Cleaning staff in schools, halls and offices sweep long corridors dry with a wide cotton or acrylic sleeve. They need a dust mop frame that keeps the sleeve stretched flat, follows the floor, and turns when the user twists the handle. The handle must also go down low, so that the sleeve reaches under furniture, and lean toward either end of the frame.

The sleeves are 60 × 9 cm. They open by a slit in the back, which straps close over the frame. Customers already own handles of several makes, some cross-drilled and some plain. They must be able to change a handle by hand, without tools.

The frame works indoors. Sleeves sometimes go back on damp after washing, and rust must not stain them. Frames are knocked against door posts and skirting boards every day.

This is a cheap product, bought in quantity by cleaning contractors, so cost matters a great deal. Handle and sleeve are sold separately.

| Item | Target or limit |
|---|---|
| Yearly volume | 50,000 |
| Outline that fits the sleeve | 570 to 600 mm long, 80 to 100 mm wide |
| Mass without handle and sleeve | 350 g at most |
| Handles | round, 20 to 24 mm |
| Cross hole, where there is one | 6 mm, centred 22 mm from the handle's end |
| Depth of handle held | 55 mm or more |
| Handle's lean from upright, forward and back | 65° or more each way |
| Handle's lean from upright, toward either end | 60° or more each way |
| Push down the handle | 100 N |
| Pull on a plain handle | 100 N |
| Steering twist on the handle | 3 Nm |
| Knock on a tip | 100 N along the frame, 50 N across it |

**Design reasoning**

**What the floor and the door posts ask**

The push acts through the middle, but the sleeve must touch the floor out to its ends, nearly 290 mm away. The hard cases are the 50 N knock across a tip, which has the longest lever, and the 3 Nm twist, which passes through every pivot.

**1. A steel outline on a small plastic centre**

A one-piece plastic frame would need a mould nearly 600 mm long. It would also be thick: to match the bending stiffness of two 5 mm steel wires, two solid PP rails 10 mm wide would have to be about 18 mm high. I use a wire loop for the outline and mould only the centre, a plate about 125 × 94 mm.

The wire is S355 steel. A 50 N side knock puts 25 N on each leg. If the plate holds the legs fast, each bends in an S over 238 mm, so the moment is about 25 × 119 = 2,980 Nmm.

- 4 mm wire: 2,980 / 6.3 mm³ = 473 MPa, above the 355 MPa yield.
- 5 mm wire: 2,980 / 12.3 mm³ = 242 MPa.
- 6 mm wire: adds about 85 g to a 300 g frame and breaks the mass limit.

So the wire is 5 mm. The loop is two equal bows, butt welded at the middle. A single ring would save a weld, but two open bows are shorter and easier to handle on the wire former.

**2. Tips that touch first**

A flat loop held above the plate's lower edge would leave the sleeve's ends slack. The bows slope down by 1.4°, so their tips stand 2.8 mm below the plate. A light push springs them up until the skirt lands. Even with fully clamped legs this takes no more than about 8 N a tip, and the wire then sees 4 × 238 / 12.3 = 77 MPa. The skirt takes the rest of the push.

**3. Holding the loop without screws**

Screws or clamps would add pieces and time. Instead, the loop's sides spring inward by about 3 mm and snap out over twelve ledges in the plate. The ledges are flat and reach 0.75 mm past the wire's middle, so a downward pull doesn't cam the wire off them.

Inside the plate the loop is cranked in from 41 to 26 mm off the centre line. Four slanted walls behind the cranks take a knock along the frame. They leave 0.75 mm for scatter in the welds.

**4. A joint that leans but doesn't spin**

A ball joint would lean every way, but the handle would spin in it and couldn't steer. A single hinge would steer, but couldn't lean toward the ends. I use two hinges at right angles, 25.5 mm apart, with a link between them.

- **Lower axis:** the link rocks on a 6 mm stainless axle between two lugs. Open snap-in lugs would save the axle, but then only their springy lips would hold the frame when it is lifted. Closed lugs leave about 4.5 mm of PP over the axle. The link's barrel is 30 mm long and grips the axle over its middle 22 mm: at 3 Nm the ends of that length see 6 × 3,000 / (6 × 22²) = 6.2 MPa.
- **Upper axis:** the socket's fork straddles the link's eye on a 9 mm polyamide pin. The pin's split tail snaps behind the rear cheek and can be pinched with fine pliers for removal.
- **Travel:** the lower axis stands 21 mm above the plate's lower edge, over a trough into which the fork swings.
- **Friction:** the axle and pin are each 0.09 mm tight in the link, so that the bare socket doesn't flop.

**5. One socket for handles of 20 to 24 mm**

A side screw would press on one spot of the handle. I use a collet of six fingers, closed by a nut with a 12° cone. The fingers stand 24.1 mm apart. The nut's 11.5 mm of travel moves them in by 11.4 × tan 12° = 2.4 mm each, to about 19 mm.

Each finger is flat, because an arched one would be stiffer, and tapers from 1.8 to 1.4 mm. On a 20 mm handle, a plain cantilever sum gives 3 × 1.8 × 2.05 / (2 × 14.3²) = 2.7% strain at the root, which PP bears. Fingers left clamped will creep inward, though, and whether a 24 mm handle still enters then must be tested.

The thread has a pitch of 2.5 mm on about 33 mm, a helix angle of 1.4°, so friction keeps the nut from running back.

For drilled handles, a clip carries a 5 mm peg through socket and handle. With a plain handle it is left off. Nut and clip need no tools, but whether cleaners can put 2 Nm on the nut by hand is still to be tried.

**6. Making 50,000 a year**

Six pieces are injection moulded, which this volume justifies.

| Piece | Material and process | What it asks of the shape |
|---|---|---|
| Wire bow (2) | S355 wire, CNC bent, butt welded, zinc plated after welding | One plane; inside bends of one wire diameter; 1.5 mm extra on each leg for the weld |
| Axle | 304 stainless, cold headed, knurl rolled | Small head, no undercut |
| Plate | PP, pulled vertically | Eight windows, through which the mould forms the inner ledges; slides for the outer ones and the axle's hole |
| Link | PP, parted through its web | Sunk faces and eye in the draw; barrel hollowed from below |
| Socket | PP, two outer slides and a long core | Slides open first, so that the narrowed fingers can spring off the core |
| Pivot pin | PA6, split lengthwise | Barbs and key on the parting |
| Handle clip | PP, parted through the peg | Even band |
| Collet nut | PP, stripped off its core | Shallow, rounded thread with 0.6 mm of overlap |

No finished parts are bought, only wire and granules. The plastics are coloured in the mass.

**7. Order of assembly**

1. Weld the two bows, with the slope set in the clamps. Dress the welds and plate the loop.
2. Press the loop into the upturned plate.
3. Set the link between the lugs and press in the axle from the left.
4. Set the fork over the link's eye and push in the pivot pin, key in its notch, until it snaps.
5. Push the clip on from behind.
6. Run the nut on loosely.

**8. Check against the brief**

| Target | Verdict |
|---|---|
| 50,000 a year | Not shown: the processes suit it, but mould cycles and welding time must be worked out |
| Outline | Width met: 87 mm over the wire, 94 mm over the plate, within 80 to 100 mm. Length in doubt: 572 mm as welded, with about 1.5 mm of scatter, leaves the bends only 0.5 mm above the 570 mm limit, so the bows must be drawn longer |
| Mass | Met: about 300 g against 350 g, of which the bows are 2 × 630 mm × 19.6 mm² × 7.85 g/cm³ = 194 g |
| Handles | Met: 24 mm enters, with only 0.1 mm to spare between the fingers, which can give a little once the nut is backed off; they close to about 19 mm |
| Cross hole | Met: the peg sits 21.5 to 22.7 mm above the handle's end, at most 0.7 mm off the hole's centre, and has 0.9 mm of room each way: 0.5 mm in the handle and 0.4 mm in the socket |
| Depth held | Met: 63 mm, where 55 mm is asked |
| Lean forward and back | Met: 75° and 78°, both over 65°, with the handle not swung sideways |
| Lean toward the ends | Met: 93° each way, for a limit of 60° |
| Push | To be tested on the plate; the pin's bearing sees only 100 / (9 × 4) = 2.8 MPa |
| Pull on a plain handle | To be tested; estimated at 120 N or more with 2 Nm on the nut |
| Steering twist | Missed on plain handles: at a 20 mm handle's 10 mm radius 3 Nm needs 300 N of friction, and the 120 N estimated above gives only 120 × 10 = 1,200 Nmm, or 1.2 Nm. Before release the bare PP fingers need soft rubber faces, which add cost, must be tested to hold 3 Nm on a 20 mm handle and must leave room for a 24 mm one. The model doesn't have these faces yet. The pivots and drilled handles are still to be tested at 3 Nm |
| Knocks | To be tested; 242 MPa across the frame assumes firmly held legs, but the plate's seats leave them almost 3 mm to spring inward. Loose legs could see up to 25 × 238 / 12.3 = 484 MPa, above yield, so before release the plate needs blocks that fill this room once the loop is in |
| No rust stains | To be tested; zinc on the loop, stainless axle |
| Low cost | Not costed; pieces, moulds and assembly must be priced before release |

These weak spots remain:

- Friction in the pivots will scatter with the mouldings and fade with wear. Some bare sockets will flop and some will be stiff. Sweeping doesn't depend on it.
- A 20 mm handle can rock in the bore, which is 24.3 mm wide at its floor, and then bends the peg. It needs a loose centring ring at its foot, as a fixed one would keep a 24 mm handle out. The model doesn't have this ring yet.
- The wire is softer at its two welds, so the knock tests must load them too.
- The frame doesn't fold. The slit in the sleeve makes that unnecessary.

design.py (build123d, millimetres) builds the pieces and their assembly, and ends with product, the parts list, where each made piece names the folder of its shop programs. Its other words: bodies: what moves as one, the first standing still; joins: how the copies of a body hold; joints: a tree, each at 0 in the pose drawn; holds_by: the pair that keeps a setting, or hand, or load; stops: copies that meet at the end of a range; followers: pushed along until they touch; order: each copy with the way it comes from, and how far; show: about six seconds of the product at work; comes_out: pulls right out; limbs: a latch, tab or flap that bends as part of its piece; carries: the load of its use; yearly: how many are made in a year; spec: the ratings, loads, sizes and flows of such a product; lead: screwed in along its way.

FILE: design.py
"""Dust mop frame, 60 cm: a welded wire loop in a moulded plate, a two-axis joint, and a collet socket for the handle."""
from math import cos, radians, sin, tan

from build123d import *


DRAFT, FINE_DRAFT = 1, 0.5  # fine: ribs and bores
PLAY, SIDE_PLAY = 0.2, 0.25  # on a pivot's diameter, and at each of its faces
PUSH = 100  # newtons down the handle, and on a tip that runs into a wall


def slope(angle):
    return tan(radians(angle))


# Wire bow: two of them are butt welded into a loop
WIRE_D, WIRE_CHAMFER, WELD_GAP = 5, 0.5, 0.1
BOW_R, TIP_X = 41, 285
WIRE_Z, CAMBER = 6.7, 1.4  # the bows slope down past the plate's skirt, so that the handle's push springs their tips on the floor
WAIST_Y, WAIST_X, CRANK, CRANK_R = 26, 29.5, 55, 7.5  # the welded loop is cranked in under the plate's windows
UPSET, UPSET_SCATTER = 1.5, 0.75  # each leg is longer by what its weld uses up, and is drawn at that length
CRANK_X = WAIST_X + UPSET
CRANK_END, BOW_RUN = CRANK_X + (BOW_R - WAIST_Y) / slope(CRANK), TIP_X - BOW_R

# Plate
PLATE_L, PLATE_W, PLATE_H, WALL = 125, 93.5, 14.5, 2.5
CROWN_R, CORNER_R, EDGE_R, FOOT_R = 900, 4, 2.2, 1
WINDOW_W, WINDOW_X, WINDOW_Y0, WINDOW_Y1 = 5.5, 22.75, 11.5, 29
SHORT_WINDOW_X, SHORT_WINDOW_Y0 = 10.75, 17.5
TROUGH_R, TROUGH_Z = 31, 8
MOUTH_H = 9.2
LABEL_X, LABEL_L, LABEL_W, LABEL_DEPTH = 48, 19.5, 42, 0.15
AXIS_Z, LUG_R, LUG_X, LUG_EDGE_R = 21, 7.5, 20.8, 3
LUG_FOOT_X, LUG_FOOT_Y, LUG_FOOT_Z = 24.5, 10, 13
LUG_CORE_X, LUG_CORE_W, LUG_CORE_L, LUG_CORE_Z = 19, 3, 14, 15.8  # lugs cored from below
RIB, RIB_Z, RIB_ROOT_R, CROSS_RIB_X = 1.5, 2, 0.6, 42  # ribs of the underside
SADDLE_X, SADDLE_T, SEAT_PLAY = 46.5, 1.8, 0.25  # ribs that bear on the wire

# The loop is sprung in over twelve flat ledges: one at each mouth, and one under each window
LEDGE_PAST, LEDGE_LAND, LEDGE_RAMP, LEDGE_PLAY = 0.75, 0.6, 40, 0.1  # they reach past the wire's middle
SPRING_IN, SNAP = WIRE_D / 2 + LEDGE_PAST, 0.4  # the saddles stop the wire this much short of clearing the ledges
LEDGE_X0, LEDGE_X1 = SADDLE_X + SADDLE_T / 2, PLATE_L / 2 - 2
WAIST_LEDGE_Z = WIRE_Z - WIRE_D / 2 - (WINDOW_X + WINDOW_W / 2) * slope(CAMBER) - 2 * LEDGE_PLAY  # the sprung loop sags here

# Axle: a headed pin, pressed in through the left lug, which its knurl bites into
AXLE_D, AXLE_L, AXLE_HEAD_D, AXLE_HEAD_H, AXLE_EDGE = 6, 38.5, 8, 1.8, 0.4
AXLE_X, AXLE_SEAT, AXLE_ROOM, KNURL_L = -19.3, AXLE_D - 0.09, 0.4, 3.8

# Link
LINK_L, LINK_W, LINK_T, LINK_FOOT, LINK_EDGE_R = 25.5, 30, 11.6, 8.5, 0.8
EYE_R, FLANK, KNEE_R, RIM, WEB = 8, 28, 5, 2.4, 3
BARREL_Y, BARREL_Z, BARREL_DROP = 7.3, 10, 2
HOLLOW_L, HOLLOW_W = 23, 7.4
HOLLOW_Z, HOLLOW_R = -2.2, 1.5  # the hollow ends under the axle, which bears all along the barrel
TROUGH_W = LINK_W + 2 * SIDE_PLAY
EAR_X, EAR_Z, EAR_H, EAR_T = 19, 10.2, 3, 7
TIGHT, EYE_LAND = 0.09, 4  # the slotted barrel grips the axle, and the eye the split pin, so that the bare socket doesn't flop

# Socket
FORK_R, FORK_T, FORK_EDGE_R, GAP, GAP_Z = 10.4, 21, 4, LINK_T + 2 * SIDE_PLAY, 15.5
FLAT_Z, SHOULDER_Z, RAMP_H = 8, 32.5, 4.5
NECK_R, TUBE_R, TUBE_TOP_R = 13, 14.5, 14.9
PEG_Z, PEG_HOLE = 64, 5.8
BORE_R, BORE_DRAFT = 12.15, 0.55  # for handles of 20 to 24 mm
STOPS, STOP_R, STOP_Z, STOP_CONE = 6, 8.5, 42, 30  # ribs that stop and centre the handle's end
COLLAR_Z, GROOVE_Z, THREAD_END, GROOVE_TURNS = 72, 69, 89, 9
PITCH, CREST_R, ROOT_R, ROOT_NOSE, THREAD_FLANK = 2.5, 16.8, 15.9, 0.5, 35
SINK_D, SINK = 11, 2  # recess for the pin's barbs in the rear cheek

# Collet: flat, tapered fingers, which bend easily inward and are stiff against the nut's drag
FINGERS, FINGER_T, FINGER_NECK_T, FINGER_FOOT, COLLET_R = 6, 1.8, 1.4, 0.7, 15.2
BITE_R, PAD_R, PAD_Z, PAD_L, MOUTH_Z = 12.05, 14.8, 104, 3, 105.5
SLIT_W, SLIT_DRAFT, FINGER_BEND = 2.4, 4, 11
COLLET_BORE_R, NECK_BORE_R = BORE_R + (THREAD_END - STOP_Z) * slope(BORE_DRAFT), BITE_R + 0.15

# Pivot pin: its split tail snaps behind the rear cheek
HEAD_R, HEAD_RIM, HEAD_H = 7.8, 0.8, 1.8
PIN_D, TAIL_D, BARB_D, BARB_LAND, BARB_L = 9, 7.8, 8.9, 0.4, 2  # the barbs pass freely through the link's eye
SLOT_W, SLOT_L, PIN_WEB = 1.8, 13, 2
KEY_W, KEY_H, KEY_L = 2, 1.2, 3  # keeps the legs edge-on to the steering torque
PIN_L, PIN_GRIP = (FORK_T + GAP) / 2 - PLAY, FORK_T - SINK + PLAY / 2

# Collet nut
NUT_L, NUT_R, NUT_WAIST_R, NUT_TOP_R, NUT_RIM_R = 44, 19.6, 16.7, 15.3, 1
NUT_KNEE, NUT_WAIST = 19.5, 26.5
NUT_LIP_R = 0.4  # nearly square, so that the mouth is free to swell off the core
GRIPS, GRIP_START, GRIP_R, GRIP_W, GRIP_EDGE_R, FIN_W = 6, 15, 21.2, 11, 0.6, 3.4
NUT_BORE_R, THROAT_R, CONE, NUT_TRAVEL = 17.1, 12.3, 12, 11.5
RIDGE_R, RIDGE_NOSE = 16.2, 0.45  # thread as deep as PP can be stripped off its core
RIDGE_Z, RIDGE_TURNS, SPARE_TURNS = 1.1, 4, 5

# Handle clip; its peg suits a handle with a 6 mm cross hole
CLIP_R, CLIP_T, CLIP_OPEN, PEG_D, PEG_PROUD = 14.85, 2.6, 52, 5, 1.5
CLIP_LOW, CLIP_HIGH, CLIP_TAPER = 6.5, 3.5, 2.5  # the back of the band

LEAN, SWING, NUT_TURN = 60.5, 11.5, -7
LEAN_BACK, LEAN_FORWARD, SWING_MOST = 78.3, 75.4, 93.5
TIGHTEN, LOOSEN = NUT_TRAVEL / PITCH * 360, (RIDGE_TURNS - 1) * 360
NUT_Z = GROOVE_Z + PITCH * (SPARE_TURNS + NUT_TURN / 360) - RIDGE_Z
THROAT_Z = PAD_Z + 0.1 - NUT_Z + (PAD_R - THROAT_R) / slope(CONE)  # the slack nut's cone just clears the fingers
PLATE_AT = Pos(Z=WIRE_D / 2 + TIP_X * sin(radians(CAMBER)) - WIRE_Z)  # at rest the frame stands on its tips
BOW_AT = PLATE_AT * Pos(WELD_GAP / 2, 0, WIRE_Z) * Rot(Y=CAMBER)
LINK_AT = PLATE_AT * Pos(Z=AXIS_Z) * Rot(X=-LEAN)
SOCKET_AT = LINK_AT * Pos(Z=LINK_L) * Rot(Y=-SWING)
NUT_AT = SOCKET_AT * Pos(Z=NUT_Z) * Rot(Z=NUT_TURN)
PIN_AXIS, HANDLE_AXIS = Plane(SOCKET_AT).y_dir, Plane(SOCKET_AT).z_dir


def corners(x, y):
    return GridLocations(2 * x, 2 * y, 2, 2)


def thread_turn(tip_r, wide_r, nose):
    """One right-hand turn of a round-nosed V that points at the axis, from +x at z = 0."""
    apex = tip_r + nose - nose / sin(radians(THREAD_FLANK))
    spread = (wide_r - apex) * slope(THREAD_FLANK)
    with BuildPart() as turn:
        with BuildLine():
            Helix(PITCH, PITCH, tip_r)
        with BuildSketch(Plane.XZ) as section:
            Polygon((apex, 0), (wide_r, -spread), (wide_r, spread), align=None)
            fillet(section.vertices().sort_by(Axis.X)[0], nose)
        sweep(is_frenet=True)
    return turn.part


def make_wire_bow():
    with BuildPart() as bow:
        with BuildLine():
            FilletPolyline((0, WAIST_Y), (CRANK_X, WAIST_Y), (CRANK_END, BOW_R), (BOW_RUN, BOW_R), radius=CRANK_R)
            mirror(about=Plane.XZ)
            CenterArc((BOW_RUN, 0), BOW_R, -90, 180)
        with BuildSketch(Plane.YZ), Locations((WAIST_Y, 0)):
            Circle(WIRE_D / 2)
        sweep()
        chamfer([end.edge() for end in bow.faces().filter_by(GeomType.PLANE)], WIRE_CHAMFER)
    return bow.part


def under_crown(depth):
    """All that lies deeper than this under the plate's crowned top."""
    with BuildPart() as crown:
        with BuildSketch(Plane.XZ), Locations((0, PLATE_H - CROWN_R)):
            Circle(CROWN_R - depth)
        extrude(amount=PLATE_W, both=True)
    return crown.part


def trough(wall=0):
    """The room in which the link swings; with a wall, its outside."""
    with BuildPart() as room:
        with BuildSketch(Plane.XY):
            Rectangle(TROUGH_W + 3 * wall - 2 * AXIS_Z * slope(FINE_DRAFT), 2 * TROUGH_R)
        extrude(amount=TROUGH_R, taper=-FINE_DRAFT)
        with Locations((0, 0, TROUGH_Z + TROUGH_R)):
            Cylinder(TROUGH_R + wall, PLATE_L, rotation=(0, 90, 0), mode=Mode.INTERSECT)
    return room.part


def window_outlines(border=0):
    """Eight windows, through which the mould forms the ledges that carry the wire's waist."""
    with BuildSketch() as outlines:
        for x, y0 in ((WINDOW_X, WINDOW_Y0), (SHORT_WINDOW_X, SHORT_WINDOW_Y0)):
            with corners(x, (y0 + WINDOW_Y1) / 2):
                Rectangle(WINDOW_W + 2 * border, WINDOW_Y1 - y0 + 2 * border)
    return outlines.sketch


def windows(height):
    """The windows' shafts, which widen upward or downward from the ledges."""
    with BuildPart() as shafts:
        with BuildSketch(Plane.XY.offset(WAIST_LEDGE_Z)):
            add(window_outlines())
        extrude(amount=height, taper=-FINE_DRAFT)
    return shafts.part


def crank_stop(y):
    """Where, at this y, a wall stops the welded loop's crank from sliding along the frame."""
    return WAIST_X + (y - WAIST_Y) / slope(CRANK) - WIRE_D / 2 / sin(radians(CRANK)) - UPSET_SCATTER


def plate_room():
    """The pockets between the ribs of the underside, and the mouths by which the wires leave."""
    inner_l, inner_w, rib_y = PLATE_L - 2 * WALL, PLATE_W - 2 * WALL, WINDOW_Y1 + RIB
    channel_y, channel_w = (rib_y + inner_w / 2) / 2, inner_w / 2 - rib_y
    stop_t, edge = SADDLE_T / sin(radians(CRANK)), PLATE_W / 2
    with BuildSketch() as ribs:
        Polygon((0, WINDOW_Y1), (crank_stop(WINDOW_Y1), WINDOW_Y1), (crank_stop(edge), edge), (crank_stop(edge) - stop_t, edge),
                (crank_stop(rib_y) - stop_t, rib_y), (0, rib_y), align=None)
        with Locations((0, WINDOW_Y0 - RIB), (CROSS_RIB_X, WINDOW_Y1)):
            Rectangle(PLATE_L, RIB, align=Align.MIN)
        with Locations((CROSS_RIB_X, rib_y / 2)):
            Rectangle(RIB, rib_y)
        for x, thickness in ((SHORT_WINDOW_X, RIB), (WINDOW_X, RIB), (SADDLE_X, SADDLE_T)):
            with Locations((x, channel_y)):
                Rectangle(thickness, channel_w + RIB)
        mirror(about=Plane.XZ)
        mirror(about=Plane.YZ)
    with BuildPart() as room:
        with BuildSketch():
            Rectangle(inner_l, inner_w)
            add([window_outlines(RIB), ribs.sketch], mode=Mode.SUBTRACT)
        extrude(amount=PLATE_H, taper=FINE_DRAFT)
        add(under_crown(WALL), mode=Mode.INTERSECT)
        fillet(room.faces().filter_by(GeomType.CYLINDER).edges(), RIB_ROOT_R)
        add(trough(WALL), mode=Mode.SUBTRACT)
        with BuildSketch(), corners(inner_l / 2 + 1, channel_y):
            Rectangle(2 * WALL, channel_w)
        extrude(amount=MOUTH_H, taper=FINE_DRAFT)
        with BuildSketch():
            Rectangle(PLATE_L + 2, inner_w)
        extrude(amount=RIB_Z, taper=FINE_DRAFT)
    return room.part


def lug_cores():
    with BuildPart() as cores:
        with BuildSketch(), GridLocations(2 * LUG_CORE_X, 0, 2, 1):
            RectangleRounded(LUG_CORE_W, LUG_CORE_L, 1)
        extrude(amount=LUG_CORE_Z, taper=FINE_DRAFT)
    return cores.part


def lug():
    """A round-topped hump that flares out at its foot."""
    inner, top = TROUGH_W / 2 - 1, AXIS_Z + 2 * LUG_R
    with BuildPart() as hump:
        with BuildSketch(Plane.YZ):
            with BuildLine():
                arch = CenterArc((0, AXIS_Z), LUG_R, 15, 150)
                rear = TangentArc(arch @ 0, (LUG_FOOT_Y, LUG_FOOT_Z), tangent=-(arch % 0))
                front = TangentArc(arch @ 1, (-LUG_FOOT_Y, LUG_FOOT_Z), tangent=arch % 1)
                Line(front @ 1, rear @ 1)
            make_face()
        extrude(amount=2 * LUG_X)
        with BuildSketch(Plane.XZ):
            with BuildLine():
                face = Line((LUG_X - 0.3, top), (LUG_X, AXIS_Z + 1))
                flare = TangentArc(face @ 1, (LUG_FOOT_X, LUG_FOOT_Z), tangent=face % 1)
                Polyline(flare @ 1, (inner, LUG_FOOT_Z), (inner, top), face @ 0)
            make_face()
        extrude(amount=2 * LUG_FOOT_Y, both=True, mode=Mode.INTERSECT)
        outer = hump.edges().filter_by_position(Axis.X, LUG_X - 1, LUG_FOOT_X).filter_by_position(Axis.Z, LUG_FOOT_Z + 1, top)
        fillet(outer - outer.filter_by(Axis.Y), LUG_EDGE_R)
    return hump.part


def wire_seats():
    """Notches in the windows' walls and in the saddles, wide enough for the wire to spring in."""
    r = WIRE_D / 2
    waist_y, saddle_y = WAIST_Y - r - SPRING_IN - SEAT_PLAY, BOW_R - r - SPRING_IN + SNAP
    with BuildPart() as seats:
        with BuildSketch(), Locations((0, waist_y)):
            Rectangle(2 * WAIST_X, WINDOW_Y1 - waist_y, align=(Align.CENTER, Align.MIN))
        extrude(amount=WIRE_Z + r + SEAT_PLAY, taper=FINE_DRAFT)
        with BuildSketch(), Locations((SADDLE_X, saddle_y), (-SADDLE_X, saddle_y)):
            Rectangle(2 * SADDLE_T, PLATE_W / 2 - WALL - saddle_y, align=(Align.CENTER, Align.MIN))
        extrude(amount=WIRE_Z + r - (SADDLE_X - SADDLE_T / 2) * slope(CAMBER), taper=FINE_DRAFT)
        mirror(about=Plane.XZ)
    return seats.part


def wire_tunnels():
    """The room over the ledges at the mouths; its floor falls with the wire."""
    floor, side = WIRE_Z - WIRE_D / 2 - LEDGE_X0 * slope(CAMBER) - LEDGE_PLAY, BOW_R + WIRE_D / 2 + SEAT_PLAY
    with BuildPart() as tunnels:
        with BuildSketch(Plane.YZ.offset(LEDGE_X0)) as section:
            with Locations((side, floor)):
                Rectangle(WIRE_D, MOUTH_H - 0.4 - floor, align=(Align.MAX, Align.MIN))
            fillet(section.vertices().group_by(Axis.X)[-1].sort_by(Axis.Y)[0], WIRE_D / 2)
        extrude(amount=PLATE_L - LEDGE_X0, taper=-CAMBER)
        mirror(about=Plane.XZ)
        mirror(about=Plane.YZ)
    return tunnels.part


def ledges():
    """Flat on top, with a ramp below that springs the wire in. Those at the mouths stand on the floor when they are trodden on."""
    with BuildPart() as catches:
        tip, back, top = BOW_R - LEDGE_PAST, PLATE_W / 2 - WALL + 0.3, PLATE_H - WALL - 1
        ramp = WIRE_Z - WIRE_D / 2 - LEDGE_X1 * slope(CAMBER) - LEDGE_PLAY - LEDGE_LAND
        with BuildSketch(Plane.YZ.offset(LEDGE_X0)):
            Polygon((back, 0), (back, top), (tip, top), (tip, ramp), (tip + ramp / slope(LEDGE_RAMP), 0), align=None)
        extrude(amount=LEDGE_X1 - LEDGE_X0)
        tip, back, ramp = WAIST_Y - LEDGE_PAST, WINDOW_Y1 + RIB, WAIST_LEDGE_Z - LEDGE_LAND
        with BuildSketch(Plane.YZ.offset(WINDOW_X), Plane.YZ.offset(SHORT_WINDOW_X)):
            Polygon((back, LEDGE_LAND), (back, WAIST_LEDGE_Z), (tip, WAIST_LEDGE_Z), (tip, ramp),
                    (tip + (ramp - LEDGE_LAND) / slope(LEDGE_RAMP), LEDGE_LAND), align=None)
        extrude(amount=WINDOW_W / 2 - SEAT_PLAY, both=True)
        mirror(about=Plane.XZ)
        mirror(about=Plane.YZ)
    return catches.part


def axle_seat():
    """The recess for the axle's head, and its hole, which ends blind in the right lug."""
    r, head, end = AXLE_SEAT / 2, (AXLE_HEAD_D + PLAY) / 2, AXLE_X + AXLE_L + AXLE_ROOM
    with BuildPart() as seat:
        with BuildSketch(Plane.XY.offset(AXIS_Z)):
            Polygon((-LUG_FOOT_X, 0), (end, 0), (end, r), (AXLE_X + AXLE_EDGE, r), (AXLE_X, r + AXLE_EDGE), (AXLE_X, head),
                    (-LUG_FOOT_X, head + 0.1), align=None)
        revolve(axis=Axis((0, 0, AXIS_Z), (1, 0, 0)))
    return seat.part


def make_plate():
    with BuildPart() as label:
        with BuildSketch(), Locations((LABEL_X, 0)):
            RectangleRounded(LABEL_L, LABEL_W, CORNER_R)
        extrude(amount=PLATE_H)
        add(under_crown(LABEL_DEPTH), mode=Mode.SUBTRACT)
    with BuildPart() as plate:
        with BuildSketch():
            RectangleRounded(PLATE_L, PLATE_W, CORNER_R)
        extrude(amount=PLATE_H + 1, taper=-DRAFT)
        add(under_crown(0), mode=Mode.INTERSECT)
        fillet(plate.faces().sort_by(Axis.Z)[-1].edges(), EDGE_R)
        fillet(plate.faces().sort_by(Axis.Z)[0].edges(), FOOT_R)
        with PolarLocations(0, 2):
            add(lug())
        for room in (label.part, trough(), plate_room(), lug_cores(), windows(PLATE_H), windows(-WAIST_LEDGE_Z), wire_seats(), axle_seat()):
            add(room, mode=Mode.SUBTRACT)
        add(ledges())
        add(wire_tunnels(), mode=Mode.SUBTRACT)
    return plate.part


def axle_profile():
    r, head = AXLE_D / 2, AXLE_HEAD_D / 2
    return [(0, -AXLE_L), (r - AXLE_EDGE, -AXLE_L), (r, AXLE_EDGE - AXLE_L), (r, -AXLE_EDGE / 2), (r + AXLE_EDGE / 2, 0),
            (head, 0), (head, AXLE_HEAD_H - AXLE_EDGE), (head - AXLE_EDGE, AXLE_HEAD_H), (0, AXLE_HEAD_H)]


def make_axle():
    with BuildPart() as axle:  # the knurl under the head is left plain
        with BuildSketch(Plane.XZ):
            Polygon(*axle_profile(), align=None)
        revolve(axis=Axis.Z)
    return axle.part


def link_outline(inset=0):
    eye, half, a = EYE_R - inset, LINK_W / 2 - inset, radians(FLANK)
    knee = LINK_L - (half * cos(a) - eye) / sin(a)
    with BuildSketch() as outline:
        with BuildLine():
            top = CenterArc((0, LINK_L), eye, FLANK, 180 - 2 * FLANK)
            Polyline(top @ 1, (-half, knee), (-half, -LINK_FOOT), (half, -LINK_FOOT), (half, knee), top @ 0)
        make_face()
        fillet(outline.vertices().group_by(Axis.Y)[1], KNEE_R - inset)
    return outline.sketch


def link_hollow(depth):
    with BuildPart() as hollow:
        with BuildSketch(Plane.XY.offset(HOLLOW_Z)):
            Rectangle(HOLLOW_L, HOLLOW_W)
        extrude(amount=-depth, taper=-FINE_DRAFT)
        fillet(hollow.edges().filter_by(Axis.X).group_by(Axis.Z)[-1], HOLLOW_R)
    return hollow.part


def axle_bore(reach):
    """The axle's bearing: tight where the barrel is slotted, and free in its closed ends."""
    tight, free = (AXLE_D - TIGHT) / 2, AXLE_D / 2 + PLAY / 4
    with BuildPart() as bore:
        with BuildSketch():
            Polygon((0, 0), (reach, 0), (reach, free), (HOLLOW_L / 2 + 0.5, free), (HOLLOW_L / 2 - 0.5, tight), (0, tight), align=None)
            mirror(about=Plane.YZ)
        revolve(axis=Axis.X)
    return bore.part


def make_link():
    with BuildPart() as barrel:
        with BuildSketch(Plane.YZ), Locations((0, -BARREL_DROP)):
            Ellipse(BARREL_Z, BARREL_Y, rotation=90)
        extrude(amount=LINK_W, both=True)
    with BuildPart() as pockets:
        with BuildSketch(Plane.XZ.offset(WEB / 2)) as pocket:
            add(link_outline(RIM))
            with Locations((0, LINK_L)):
                Circle(EYE_R - 1, mode=Mode.SUBTRACT)
            fillet(pocket.vertices().group_by(Axis.Y)[-1], 1)
        extrude(amount=LINK_T, taper=-DRAFT)
        fillet(pockets.faces().sort_by(Axis.Y)[-1].edges(), LINK_EDGE_R)
        split(bisect_by=Plane.XY)
        add(barrel.part, mode=Mode.SUBTRACT)
        with BuildSketch(Plane.XZ), Locations((0, LINK_L)):  # the eye
            Circle((PIN_D - TIGHT) / 2)
        land = extrude(amount=EYE_LAND / 2)
        extrude(land.faces().sort_by(Axis.Y)[0], LINK_T, taper=-FINE_DRAFT)
        mirror(about=Plane.XZ)
    with BuildPart() as link:
        add(barrel.part)
        Box(2 * LINK_W, LINK_T, 2 * LINK_L, align=(Align.CENTER, Align.CENTER, Align.MIN))
        with BuildSketch(Plane.XZ):
            add(link_outline())
        extrude(amount=LINK_T, both=True, taper=DRAFT, mode=Mode.INTERSECT)
        rims = [e for e in link.edges() if all(abs(v.Y) > WEB for v in e.vertices())]
        fillet([e for e in rims if abs(e.center().X) > 1 or e.center().Z > LINK_L], LINK_EDGE_R)
        with BuildSketch(Plane.XZ), Locations((0, EAR_Z)):
            RectangleRounded(2 * EAR_X, EAR_H, LINK_EDGE_R)
        extrude(amount=EAR_T / 2, both=True, taper=DRAFT)
        add([pockets.part, link_hollow(2 * LINK_FOOT), axle_bore(LINK_W)], mode=Mode.SUBTRACT)
    return link.part

def fork_sides(inset=0):
    """All that lies between the fork's flat sides and the ramps above them; with an inset, their inner faces."""
    x, z = FORK_R - inset, SHOULDER_Z - RAMP_H + inset / 2
    wide = x + 2 * (TUBE_R - FORK_R)
    with BuildPart() as slab:
        with BuildSketch(Plane.XZ):
            with BuildLine():
                Polyline((0, -1), (x - inset / 4, -1), (x, z), (wide, z + 2 * RAMP_H), (wide, 2 * MOUTH_Z), (0, 2 * MOUTH_Z))
                mirror(about=Plane.YZ)
            make_face()
        extrude(amount=2 * TUBE_R, both=True, taper=0 if inset else DRAFT)
    return slab.part


def finger_flats(*rows):
    """A hexagonal body through rows of (distance of its flats from the axis, z)."""
    with BuildPart() as flats:
        for r, z in rows:
            with BuildSketch(Plane.XY.offset(z)):
                RegularPolygon(r, FINGERS, major_radius=False)
        loft(ruled=True)
    return flats.part


def collet():
    """The fingers' outside: flats, and round pads for the nut's cone."""
    root, neck, neck_z = COLLET_BORE_R + FINGER_T, NECK_BORE_R + FINGER_NECK_T, PAD_Z - PAD_L
    with BuildPart() as fingers:
        with BuildSketch(Plane.XZ):
            Polygon((0, THREAD_END), (COLLET_R, THREAD_END), (neck + FINGER_FOOT, neck_z), (PAD_R, PAD_Z),
                    (PAD_R - (MOUTH_Z - PAD_Z) * slope(CONE), MOUTH_Z), (0, MOUTH_Z), align=None)
        revolve(axis=Axis.Z)
        add(finger_flats((root + FINGER_FOOT, THREAD_END), (root, THREAD_END + FINGER_FOOT), (neck, neck_z), (COLLET_R + 1, MOUTH_Z)),
            mode=Mode.INTERSECT)
    return fingers.part


def socket_bore(top):
    """The bore, the ribs that stop the handle, the hollow under them, the fingers' inner faces and the slits."""
    with BuildPart() as stops:
        with BuildSketch(Plane.XY.offset(STOP_Z + 2)), PolarLocations(STOP_R, STOPS):
            Rectangle(WALL * 2, RIB, align=(Align.MIN, Align.CENTER))
        extrude(amount=GAP_Z - STOP_Z, taper=-FINE_DRAFT)
        with Locations((0, 0, STOP_Z - (BORE_R - 1) * slope(STOP_CONE))):
            Cone(0, CREST_R, CREST_R * slope(STOP_CONE), align=(Align.CENTER, Align.CENTER, Align.MIN), mode=Mode.SUBTRACT)
    with BuildPart() as bore:
        with BuildSketch(Plane.XZ):
            Polygon((0, GAP_Z + 2), (FORK_T / 2 - 1.5, GAP_Z + 2), (BORE_R - 0.8, SHOULDER_Z), (BORE_R, STOP_Z),
                    (COLLET_BORE_R, THREAD_END), (0, THREAD_END), align=None)
        revolve(axis=Axis.Z)
        add(fork_sides(WALL), mode=Mode.INTERSECT)
        fillet(bore.faces().sort_by(Axis.Z)[0].edges(), 1)
        add(stops.part, mode=Mode.SUBTRACT)
        add(finger_flats((COLLET_BORE_R + 0.05, THREAD_END), (NECK_BORE_R, PAD_Z - PAD_L), (BITE_R, PAD_Z),
                         (COLLET_BORE_R, MOUTH_Z), (COLLET_BORE_R, top)))
        with BuildSketch(Plane.XY.offset(THREAD_END)), PolarLocations(PAD_R, FINGERS):
            Rectangle(2 * FINGER_T, SLIT_W)
        extrude(amount=top - THREAD_END, taper=-SLIT_DRAFT)
    return bore.part


def fork_gap():
    with BuildPart() as gap:
        with BuildSketch(Plane.XY.offset(GAP_Z)):
            Rectangle(2 * TUBE_R, GAP - 2 * GAP_Z * slope(FINE_DRAFT))
        extrude(amount=-3 * GAP_Z, taper=-FINE_DRAFT)
        fillet(gap.edges().filter_by(Axis.X).group_by(Axis.Z)[-1], LINK_EDGE_R)
    return gap.part


def make_socket():
    groove = thread_turn(ROOT_R, CREST_R + 0.1, ROOT_NOSE)
    with BuildPart() as socket:
        with BuildSketch(Plane.XZ):
            with BuildLine():
                tube = Line((TUBE_R, SHOULDER_Z), (TUBE_TOP_R, COLLAR_Z))
                neck = TangentArc(tube @ 0, (NECK_R, 0), tangent=-(tube % 0))
                Polyline(tube @ 1, (CREST_R, COLLAR_Z + 0.2), (CREST_R, THREAD_END - 0.7), (ROOT_R - 0.1, THREAD_END),
                         (0, THREAD_END), (0, 0), neck @ 1)
            make_face()
        revolve(axis=Axis.Z)
        add(fork_sides(), mode=Mode.INTERSECT)
        with BuildSketch(Plane.YZ):  # the cheeks' flats, which run out into the tube
            with BuildLine():
                flat = Line((FORK_T / 2, -1), (FORK_T / 2, FLAT_Z))
                run_out = TangentArc(flat @ 1, (TUBE_R + 0.5, SHOULDER_Z), tangent=flat % 1)
                Polyline(run_out @ 1, (TUBE_R + 0.5, -1), flat @ 0)
            make_face()
            mirror(about=Plane.YZ)
        extrude(amount=TUBE_R, both=True, mode=Mode.SUBTRACT)
        creases = socket.edges().filter_by_position(Axis.Z, 1, SHOULDER_Z)
        fillet([e for e in creases if abs(e.center().Y) > FORK_T / 2 - 0.1 and abs(e.center().X) > 1], FORK_EDGE_R)
        revolve(split(socket.faces().sort_by(Axis.Z)[0], Plane.YZ, mode=Mode.PRIVATE), Axis.Y, 180)  # round ends of the cheeks
        for turn in range(GROOVE_TURNS):
            add(Pos(Z=GROOVE_Z + turn * PITCH) * groove, mode=Mode.SUBTRACT)
        add(collet())
        add([socket_bore(MOUTH_Z + 1), fork_gap()], mode=Mode.SUBTRACT)
        with BuildSketch(Plane.XZ):
            Circle((PIN_D + PLAY) / 2)
        extrude(amount=CREST_R, mode=Mode.SUBTRACT)
        with BuildSketch(Plane.XZ):
            Circle((TAIL_D + PLAY) / 2)
            with Locations((0, PEG_Z)):
                Circle(PEG_HOLE / 2)
        extrude(amount=CREST_R, both=True, mode=Mode.SUBTRACT)
        with BuildSketch(Plane.XZ.offset(SINK - FORK_T / 2)):
            Circle(SINK_D / 2)
        extrude(amount=-2 * SINK, taper=-DRAFT, mode=Mode.SUBTRACT)
        with BuildSketch(Plane.XZ.offset(FORK_T / 2 - KEY_L - PLAY)):  # the notch for the pin's key
            Rectangle(KEY_W + PLAY, PIN_D / 2 + KEY_H + PLAY, align=(Align.CENTER, Align.MIN))
        extrude(amount=2 * KEY_L, taper=-DRAFT, mode=Mode.SUBTRACT)
    return socket.part


def make_pivot_pin():
    r, tail, root = PIN_D / 2, TAIL_D / 2, SLOT_L - PIN_GRIP
    with BuildPart() as slots:  # one splits the tail; the other cores the shank down to a web
        with BuildSketch(Plane.YZ), Locations((0, root)):
            RectangleRounded(SLOT_W, 2 * SLOT_L, SLOT_W / 3, align=(Align.CENTER, Align.MAX))
        extrude(amount=PIN_D, taper=-DRAFT)
        with BuildSketch(Plane.YZ.offset(PIN_WEB / 2)), Locations((0, root + PIN_WEB)):
            RectangleRounded(SLOT_W, -root - PIN_WEB - 0.5, SLOT_W / 3, align=(Align.CENTER, Align.MIN))
        extrude(amount=r, taper=-DRAFT)
        mirror(about=Plane.YZ)
    with BuildPart() as pin:
        with BuildSketch(Plane.XZ) as profile:
            with BuildLine():
                dome = TangentArc((0, HEAD_H), (HEAD_R, HEAD_RIM), tangent=(1, 0))
                Polyline(dome @ 1, (HEAD_R, 0), (r, 0), (r, 1 - PIN_L), (tail, -PIN_L), (tail, -PIN_GRIP), (0, -PIN_GRIP), dome @ 0)
            make_face()
            fillet(profile.vertices().group_by(Axis.X)[-1].sort_by(Axis.Y)[-1], HEAD_RIM / 2)
        revolve(axis=Axis.Z)
        with BuildSketch(Plane.XY.offset(-PIN_GRIP)):
            SlotOverall(BARB_D, TAIL_D, rotation=90)
        extrude(amount=-BARB_L)
        chamfer(pin.edges().group_by(Axis.Z)[0], (BARB_D - TAIL_D) / 2 + PLAY, BARB_L - BARB_LAND, reference=pin.faces().sort_by(Axis.Z)[0])
        with Locations((0, r, 0)):
            Box(KEY_W, 2 * KEY_H, KEY_L, align=(Align.CENTER, Align.CENTER, Align.MAX))
        add(slots.part, mode=Mode.SUBTRACT)
    return pin.part


def nut_grips():
    """Raised pads that narrow into fins above the nut's shoulder."""
    with BuildPart() as grip:
        with BuildSketch(Plane.YZ.offset(THROAT_R + 1)) as face:
            with BuildLine():
                Polyline((0, -1), (GRIP_W / 2, -1), (GRIP_W / 2 - 0.4, NUT_KNEE), (FIN_W / 2, NUT_WAIST + 1), (FIN_W / 2 - 0.5, NUT_L), (0, NUT_L))
                mirror(about=Plane.YZ)
            make_face()
            fillet(face.vertices().filter_by_position(Axis.Y, NUT_KNEE, NUT_WAIST + 1), 4)
        extrude(amount=GRIP_R)
    with BuildPart() as grips:
        with PolarLocations(0, GRIPS, GRIP_START):
            add(grip.part)
        with BuildSketch(Plane.XZ.rotated((0, 0, GRIP_START + 180 / GRIPS))) as profile:
            Polygon((0, NUT_LIP_R), (GRIP_R, NUT_LIP_R), (GRIP_R - 0.6, NUT_KNEE), (NUT_WAIST_R + 2.2, NUT_WAIST), (NUT_TOP_R + 1, NUT_L - 2),
                    (NUT_TOP_R - 1, NUT_L - 1), (0, NUT_L - 1), align=None)
            fillet(profile.vertices().filter_by_position(Axis.Y, NUT_KNEE, NUT_WAIST), 8)
            fillet(profile.vertices().filter_by_position(Axis.Y, NUT_L - 2, NUT_L - 2), NUT_RIM_R)
        revolve(axis=Axis.Z, mode=Mode.INTERSECT)
        fillet(grips.edges().filter_by(GeomType.BSPLINE).filter_by_position(Axis.Z, 2, NUT_L - 3), GRIP_EDGE_R)
    return grips.part


def make_collet_nut():
    ridge = thread_turn(RIDGE_R, NUT_BORE_R + 0.2, RIDGE_NOSE)
    thread_l, stop = RIDGE_TURNS * PITCH, THREAD_END - NUT_Z + NUT_TRAVEL  # stop: a shoulder, which meets the end of the socket's thread
    with BuildPart() as nut:
        with BuildSketch(Plane.XZ) as profile:
            Polygon((0, 0), (NUT_R, 0), (NUT_R - 0.4, NUT_KNEE), (NUT_WAIST_R, NUT_WAIST), (NUT_TOP_R, NUT_L), (0, NUT_L), align=None)
            fillet(profile.vertices().filter_by_position(Axis.Y, NUT_KNEE, NUT_WAIST), 3)
            fillet(profile.vertices().group_by(Axis.Y)[0].sort_by(Axis.X)[-1], NUT_LIP_R)
            fillet(profile.vertices().group_by(Axis.Y)[-1].sort_by(Axis.X)[-1], NUT_RIM_R)
        revolve(axis=Axis.Z)
        add(nut_grips())
        with BuildSketch(Plane.XZ):
            Polygon((0, 0), (NUT_BORE_R, 0), (NUT_BORE_R - 0.15, thread_l), (NUT_BORE_R - 0.05, thread_l + 1), (NUT_BORE_R - 0.17, stop - 0.6),
                    (ROOT_R + 0.2, stop), (THROAT_R + (THROAT_Z - stop) * slope(CONE), stop), (THROAT_R, THROAT_Z),
                    (THROAT_R + 0.3, NUT_L), (0, NUT_L), align=None)
        revolve(axis=Axis.Z, mode=Mode.SUBTRACT)
        for turn in range(RIDGE_TURNS):
            add(Pos(Z=RIDGE_Z + turn * PITCH) * ridge)
    return nut.part


def make_handle_clip():
    outer, low, high = CLIP_R + CLIP_T, CLIP_LOW * slope(DRAFT), CLIP_HIGH * slope(DRAFT)
    x, y = CLIP_R * sin(radians(CLIP_OPEN)), -CLIP_R * cos(radians(CLIP_OPEN))
    with BuildPart() as clip:
        with BuildSketch(Plane.XZ) as band:
            Polygon((CLIP_R, 0), (CLIP_R + low, -CLIP_LOW), (outer - low, -CLIP_LOW), (outer, 0), (outer - high, CLIP_HIGH), (CLIP_R + high, CLIP_HIGH), align=None)
            fillet(band.vertices().filter_by(lambda v: v.Y != 0), 0.5)
        revolve(axis=Axis.Z)
        with BuildSketch():  # the mouth, whose slanted ends lead the socket in
            Polygon((0, 0), (-x, y), (-x - CLIP_R, y - outer), (x + CLIP_R, y - outer), (x, y), align=None)
        extrude(amount=2 * CLIP_LOW, both=True, taper=-DRAFT, mode=Mode.SUBTRACT)
        with BuildSketch(Plane.YZ):  # the arms narrow toward their tips
            Polygon((CLIP_R / 2, CLIP_HIGH + 1), (-outer, CLIP_HIGH + 1), (-outer, CLIP_HIGH - CLIP_TAPER - 1), align=None)
            Polygon((CLIP_R / 2, -CLIP_LOW - 1), (-outer, CLIP_TAPER - CLIP_LOW), (-outer, -CLIP_LOW - 1), align=None)
        extrude(amount=outer + 1, both=True, mode=Mode.SUBTRACT)
        with BuildSketch(Plane.XZ.offset(-CLIP_R - 1)):
            Circle(PEG_D / 2)
        extrude(amount=2 * CLIP_R + 1 + PEG_PROUD)
        fillet(clip.edges().sort_by(Axis.Y)[0], PEG_D / 2 - 0.5)
    return clip.part


def finger(k):
    """One finger of the collet, which the nut's cone bends inward."""
    turn, root, part = Rot(Z=360 / FINGERS * (k + 0.5)), THREAD_END + FINGER_FOOT + 0.1, PAD_R / 2 - 0.2
    way, hinge = Plane(turn).x_dir, SOCKET_AT * turn * Pos(COLLET_BORE_R + FINGER_T / 2, 0, root)
    xs = (part, CREST_R) if way.X > 0.1 else (-CREST_R, -part) if way.X < -0.1 else (-part, part)
    ys = sorted((0, CREST_R if way.Y > 0 else -CREST_R))
    return {"name": f"finger {k + 1}", "of": "Socket-1", "box": [[xs[0], ys[0], root], [xs[1], ys[1], MOUTH_Z + 1]],
            "at": hinge.position, "axis": -Plane(hinge).y_dir, "range": [0, FINGER_BEND]}


if __name__ == "__main__":
    bow = make_wire_bow()
    assembly = Compound(children=[
        PLATE_AT * make_plate(),  # Plate-1
        BOW_AT * bow,  # Wire bow-1
        Rot(Z=180) * BOW_AT * bow,  # Wire bow-2
        PLATE_AT * Pos(AXLE_X, 0, AXIS_Z) * Rot(Y=-90) * make_axle(),  # Axle-1
        LINK_AT * make_link(),  # Link-1
        SOCKET_AT * make_socket(),  # Socket-1
        SOCKET_AT * Pos(Y=-FORK_T / 2) * Rot(X=90) * make_pivot_pin(),  # Pivot pin-1
        SOCKET_AT * Pos(Z=PEG_Z) * make_handle_clip(),  # Handle clip-1
        NUT_AT * make_collet_nut(),  # Collet nut-1
    ])

GREY = "#989a96 plastic"
product = {
    "name": "Dust mop frame",
    "yearly": 50000,
    "pieces": {
        "Plate": {"folder": "plate", "material": "PP", "finish": GREY},
        "Wire bow": {"folder": "wire_bow", "material": "structural steel S355", "finish": "zinc steel"},
        "Axle": {"folder": "axle", "material": "stainless steel 304", "finish": "stainless steel"},
        "Link": {"folder": "link", "material": "PP", "finish": GREY},
        "Socket": {"folder": "socket", "material": "PP", "finish": GREY},
        "Pivot pin": {"folder": "pivot_pin", "material": "PA6", "finish": GREY},
        "Handle clip": {"folder": "handle_clip", "material": "PP", "finish": GREY},
        "Collet nut": {"folder": "collet_nut", "material": "PP", "finish": "#42bfa3 plastic"},
    },
    "bodies": {
        "frame": ["Plate-1", "Wire bow-1", "Wire bow-2", "Axle-1"],
        "link": ["Link-1"],
        "socket": ["Socket-1", "Pivot pin-1", "Handle clip-1"],
        "nut": ["Collet nut-1"],
    },
    "joins": [
        ["Wire bow-1", "Wire bow-2", "weld"],  # two resistance butt welds, dressed flush before plating
        ["Wire bow-1", "Plate-1", "snap"],
        ["Wire bow-2", "Plate-1", "snap"],
        ["Axle-1", "Plate-1", "press"],  # knurled
        ["Pivot pin-1", "Socket-1", "snap"],
        ["Handle clip-1", "Socket-1", "snap"],
    ],
    "joints": [
        {"name": "lean", "type": "hinge", "on": "frame", "moves": "link", "at": LINK_AT.position, "axis": [1, 0, 0],
         "range": [LEAN - LEAN_BACK, LEAN + LEAN_FORWARD], "holds_by": ["Axle-1", "Link-1"]},
        {"name": "swing", "type": "hinge", "on": "link", "moves": "socket", "at": SOCKET_AT.position, "axis": PIN_AXIS,
         "range": [SWING - SWING_MOST, SWING + SWING_MOST], "holds_by": ["Pivot pin-1", "Link-1"]},
        {"name": "tighten", "type": "screw", "on": "socket", "moves": "nut", "at": NUT_AT.position, "axis": HANDLE_AXIS,
         "pitch": PITCH, "range": [-TIGHTEN, LOOSEN], "comes_out": True},
    ],
    "stops": [
        {"joint": "lean", "at": LEAN - LEAN_BACK, "between": ["Socket-1", "Plate-1"]},
        {"joint": "lean", "at": LEAN + LEAN_FORWARD, "between": ["Pivot pin-1", "Plate-1"]},
        {"joint": "swing", "at": SWING - SWING_MOST, "between": ["Socket-1", "Link-1"]},
        {"joint": "swing", "at": SWING + SWING_MOST, "between": ["Socket-1", "Link-1"]},
        {"joint": "tighten", "at": -TIGHTEN, "between": ["Collet nut-1", "Socket-1"]},  # its shoulder; a handle stops the nut sooner
    ],
    "limbs": [finger(k) for k in range(FINGERS)],
    "followers": [{"joint": f"finger {k + 1}", "between": [f"finger {k + 1}", "Collet nut-1"], "toward": -1} for k in range(FINGERS)],
    "order": [
        {"group": "loop", "steps": [
            {"put": ["Wire bow-1"]},
            {"put": ["Wire bow-2"], "from": [-1, 0, 0], "travel": 10},
        ]},
        {"put": ["Plate-1"]},
        {"put": ["@loop"], "from": [0, 0, -1], "travel": 15},
        {"put": ["Link-1"], "from": [0, 0, 1], "travel": 25},
        {"put": ["Axle-1"], "from": [-1, 0, 0], "travel": AXLE_L + 5},
        {"put": ["Socket-1"], "from": HANDLE_AXIS, "travel": 25},
        {"put": ["Pivot pin-1"], "from": -PIN_AXIS, "travel": 25},
        {"put": ["Handle clip-1"], "from": PIN_AXIS, "travel": 35},
        {"put": ["Collet nut-1"], "from": HANDLE_AXIS, "travel": 25, "lead": PITCH, "at": NUT_AT.position},
    ],
    "show": [
        {"move": {"lean": LEAN, "swing": SWING}, "seconds": 1},
        {"move": {"tighten": -1260}, "seconds": 1.5},
        {"move": {"lean": LEAN + 55, "swing": SWING + 50}, "seconds": 1.2},
        {"move": {"swing": SWING - 50}, "seconds": 1.2},
        {"move": {"lean": 0, "swing": 0, "tighten": 0}, "seconds": 1.5},
    ],
    "carries": [{"on": ["Axle-1"], "newtons": PUSH}],  # an upright handle's push, where it reaches the frame; a leaning one slides it
    "spec": {"size": [2 * TIP_X + WIRE_D, None, None], "grams": 300, "loads": [
        {"on": "Socket-1", "newtons": PUSH, "way": -HANDLE_AXIS, "at": SOCKET_AT.position + STOP_Z * HANDLE_AXIS},
        {"on": "Wire bow-1", "newtons": PUSH, "way": [-1, 0, 0], "at": [TIP_X, 0, WIRE_D / 2]},
        {"on": "Wire bow-1", "newtons": PUSH / 2, "way": [0, 1, 0], "at": [TIP_X, 0, WIRE_D / 2]},  # both tips run into door posts
    ]},
}
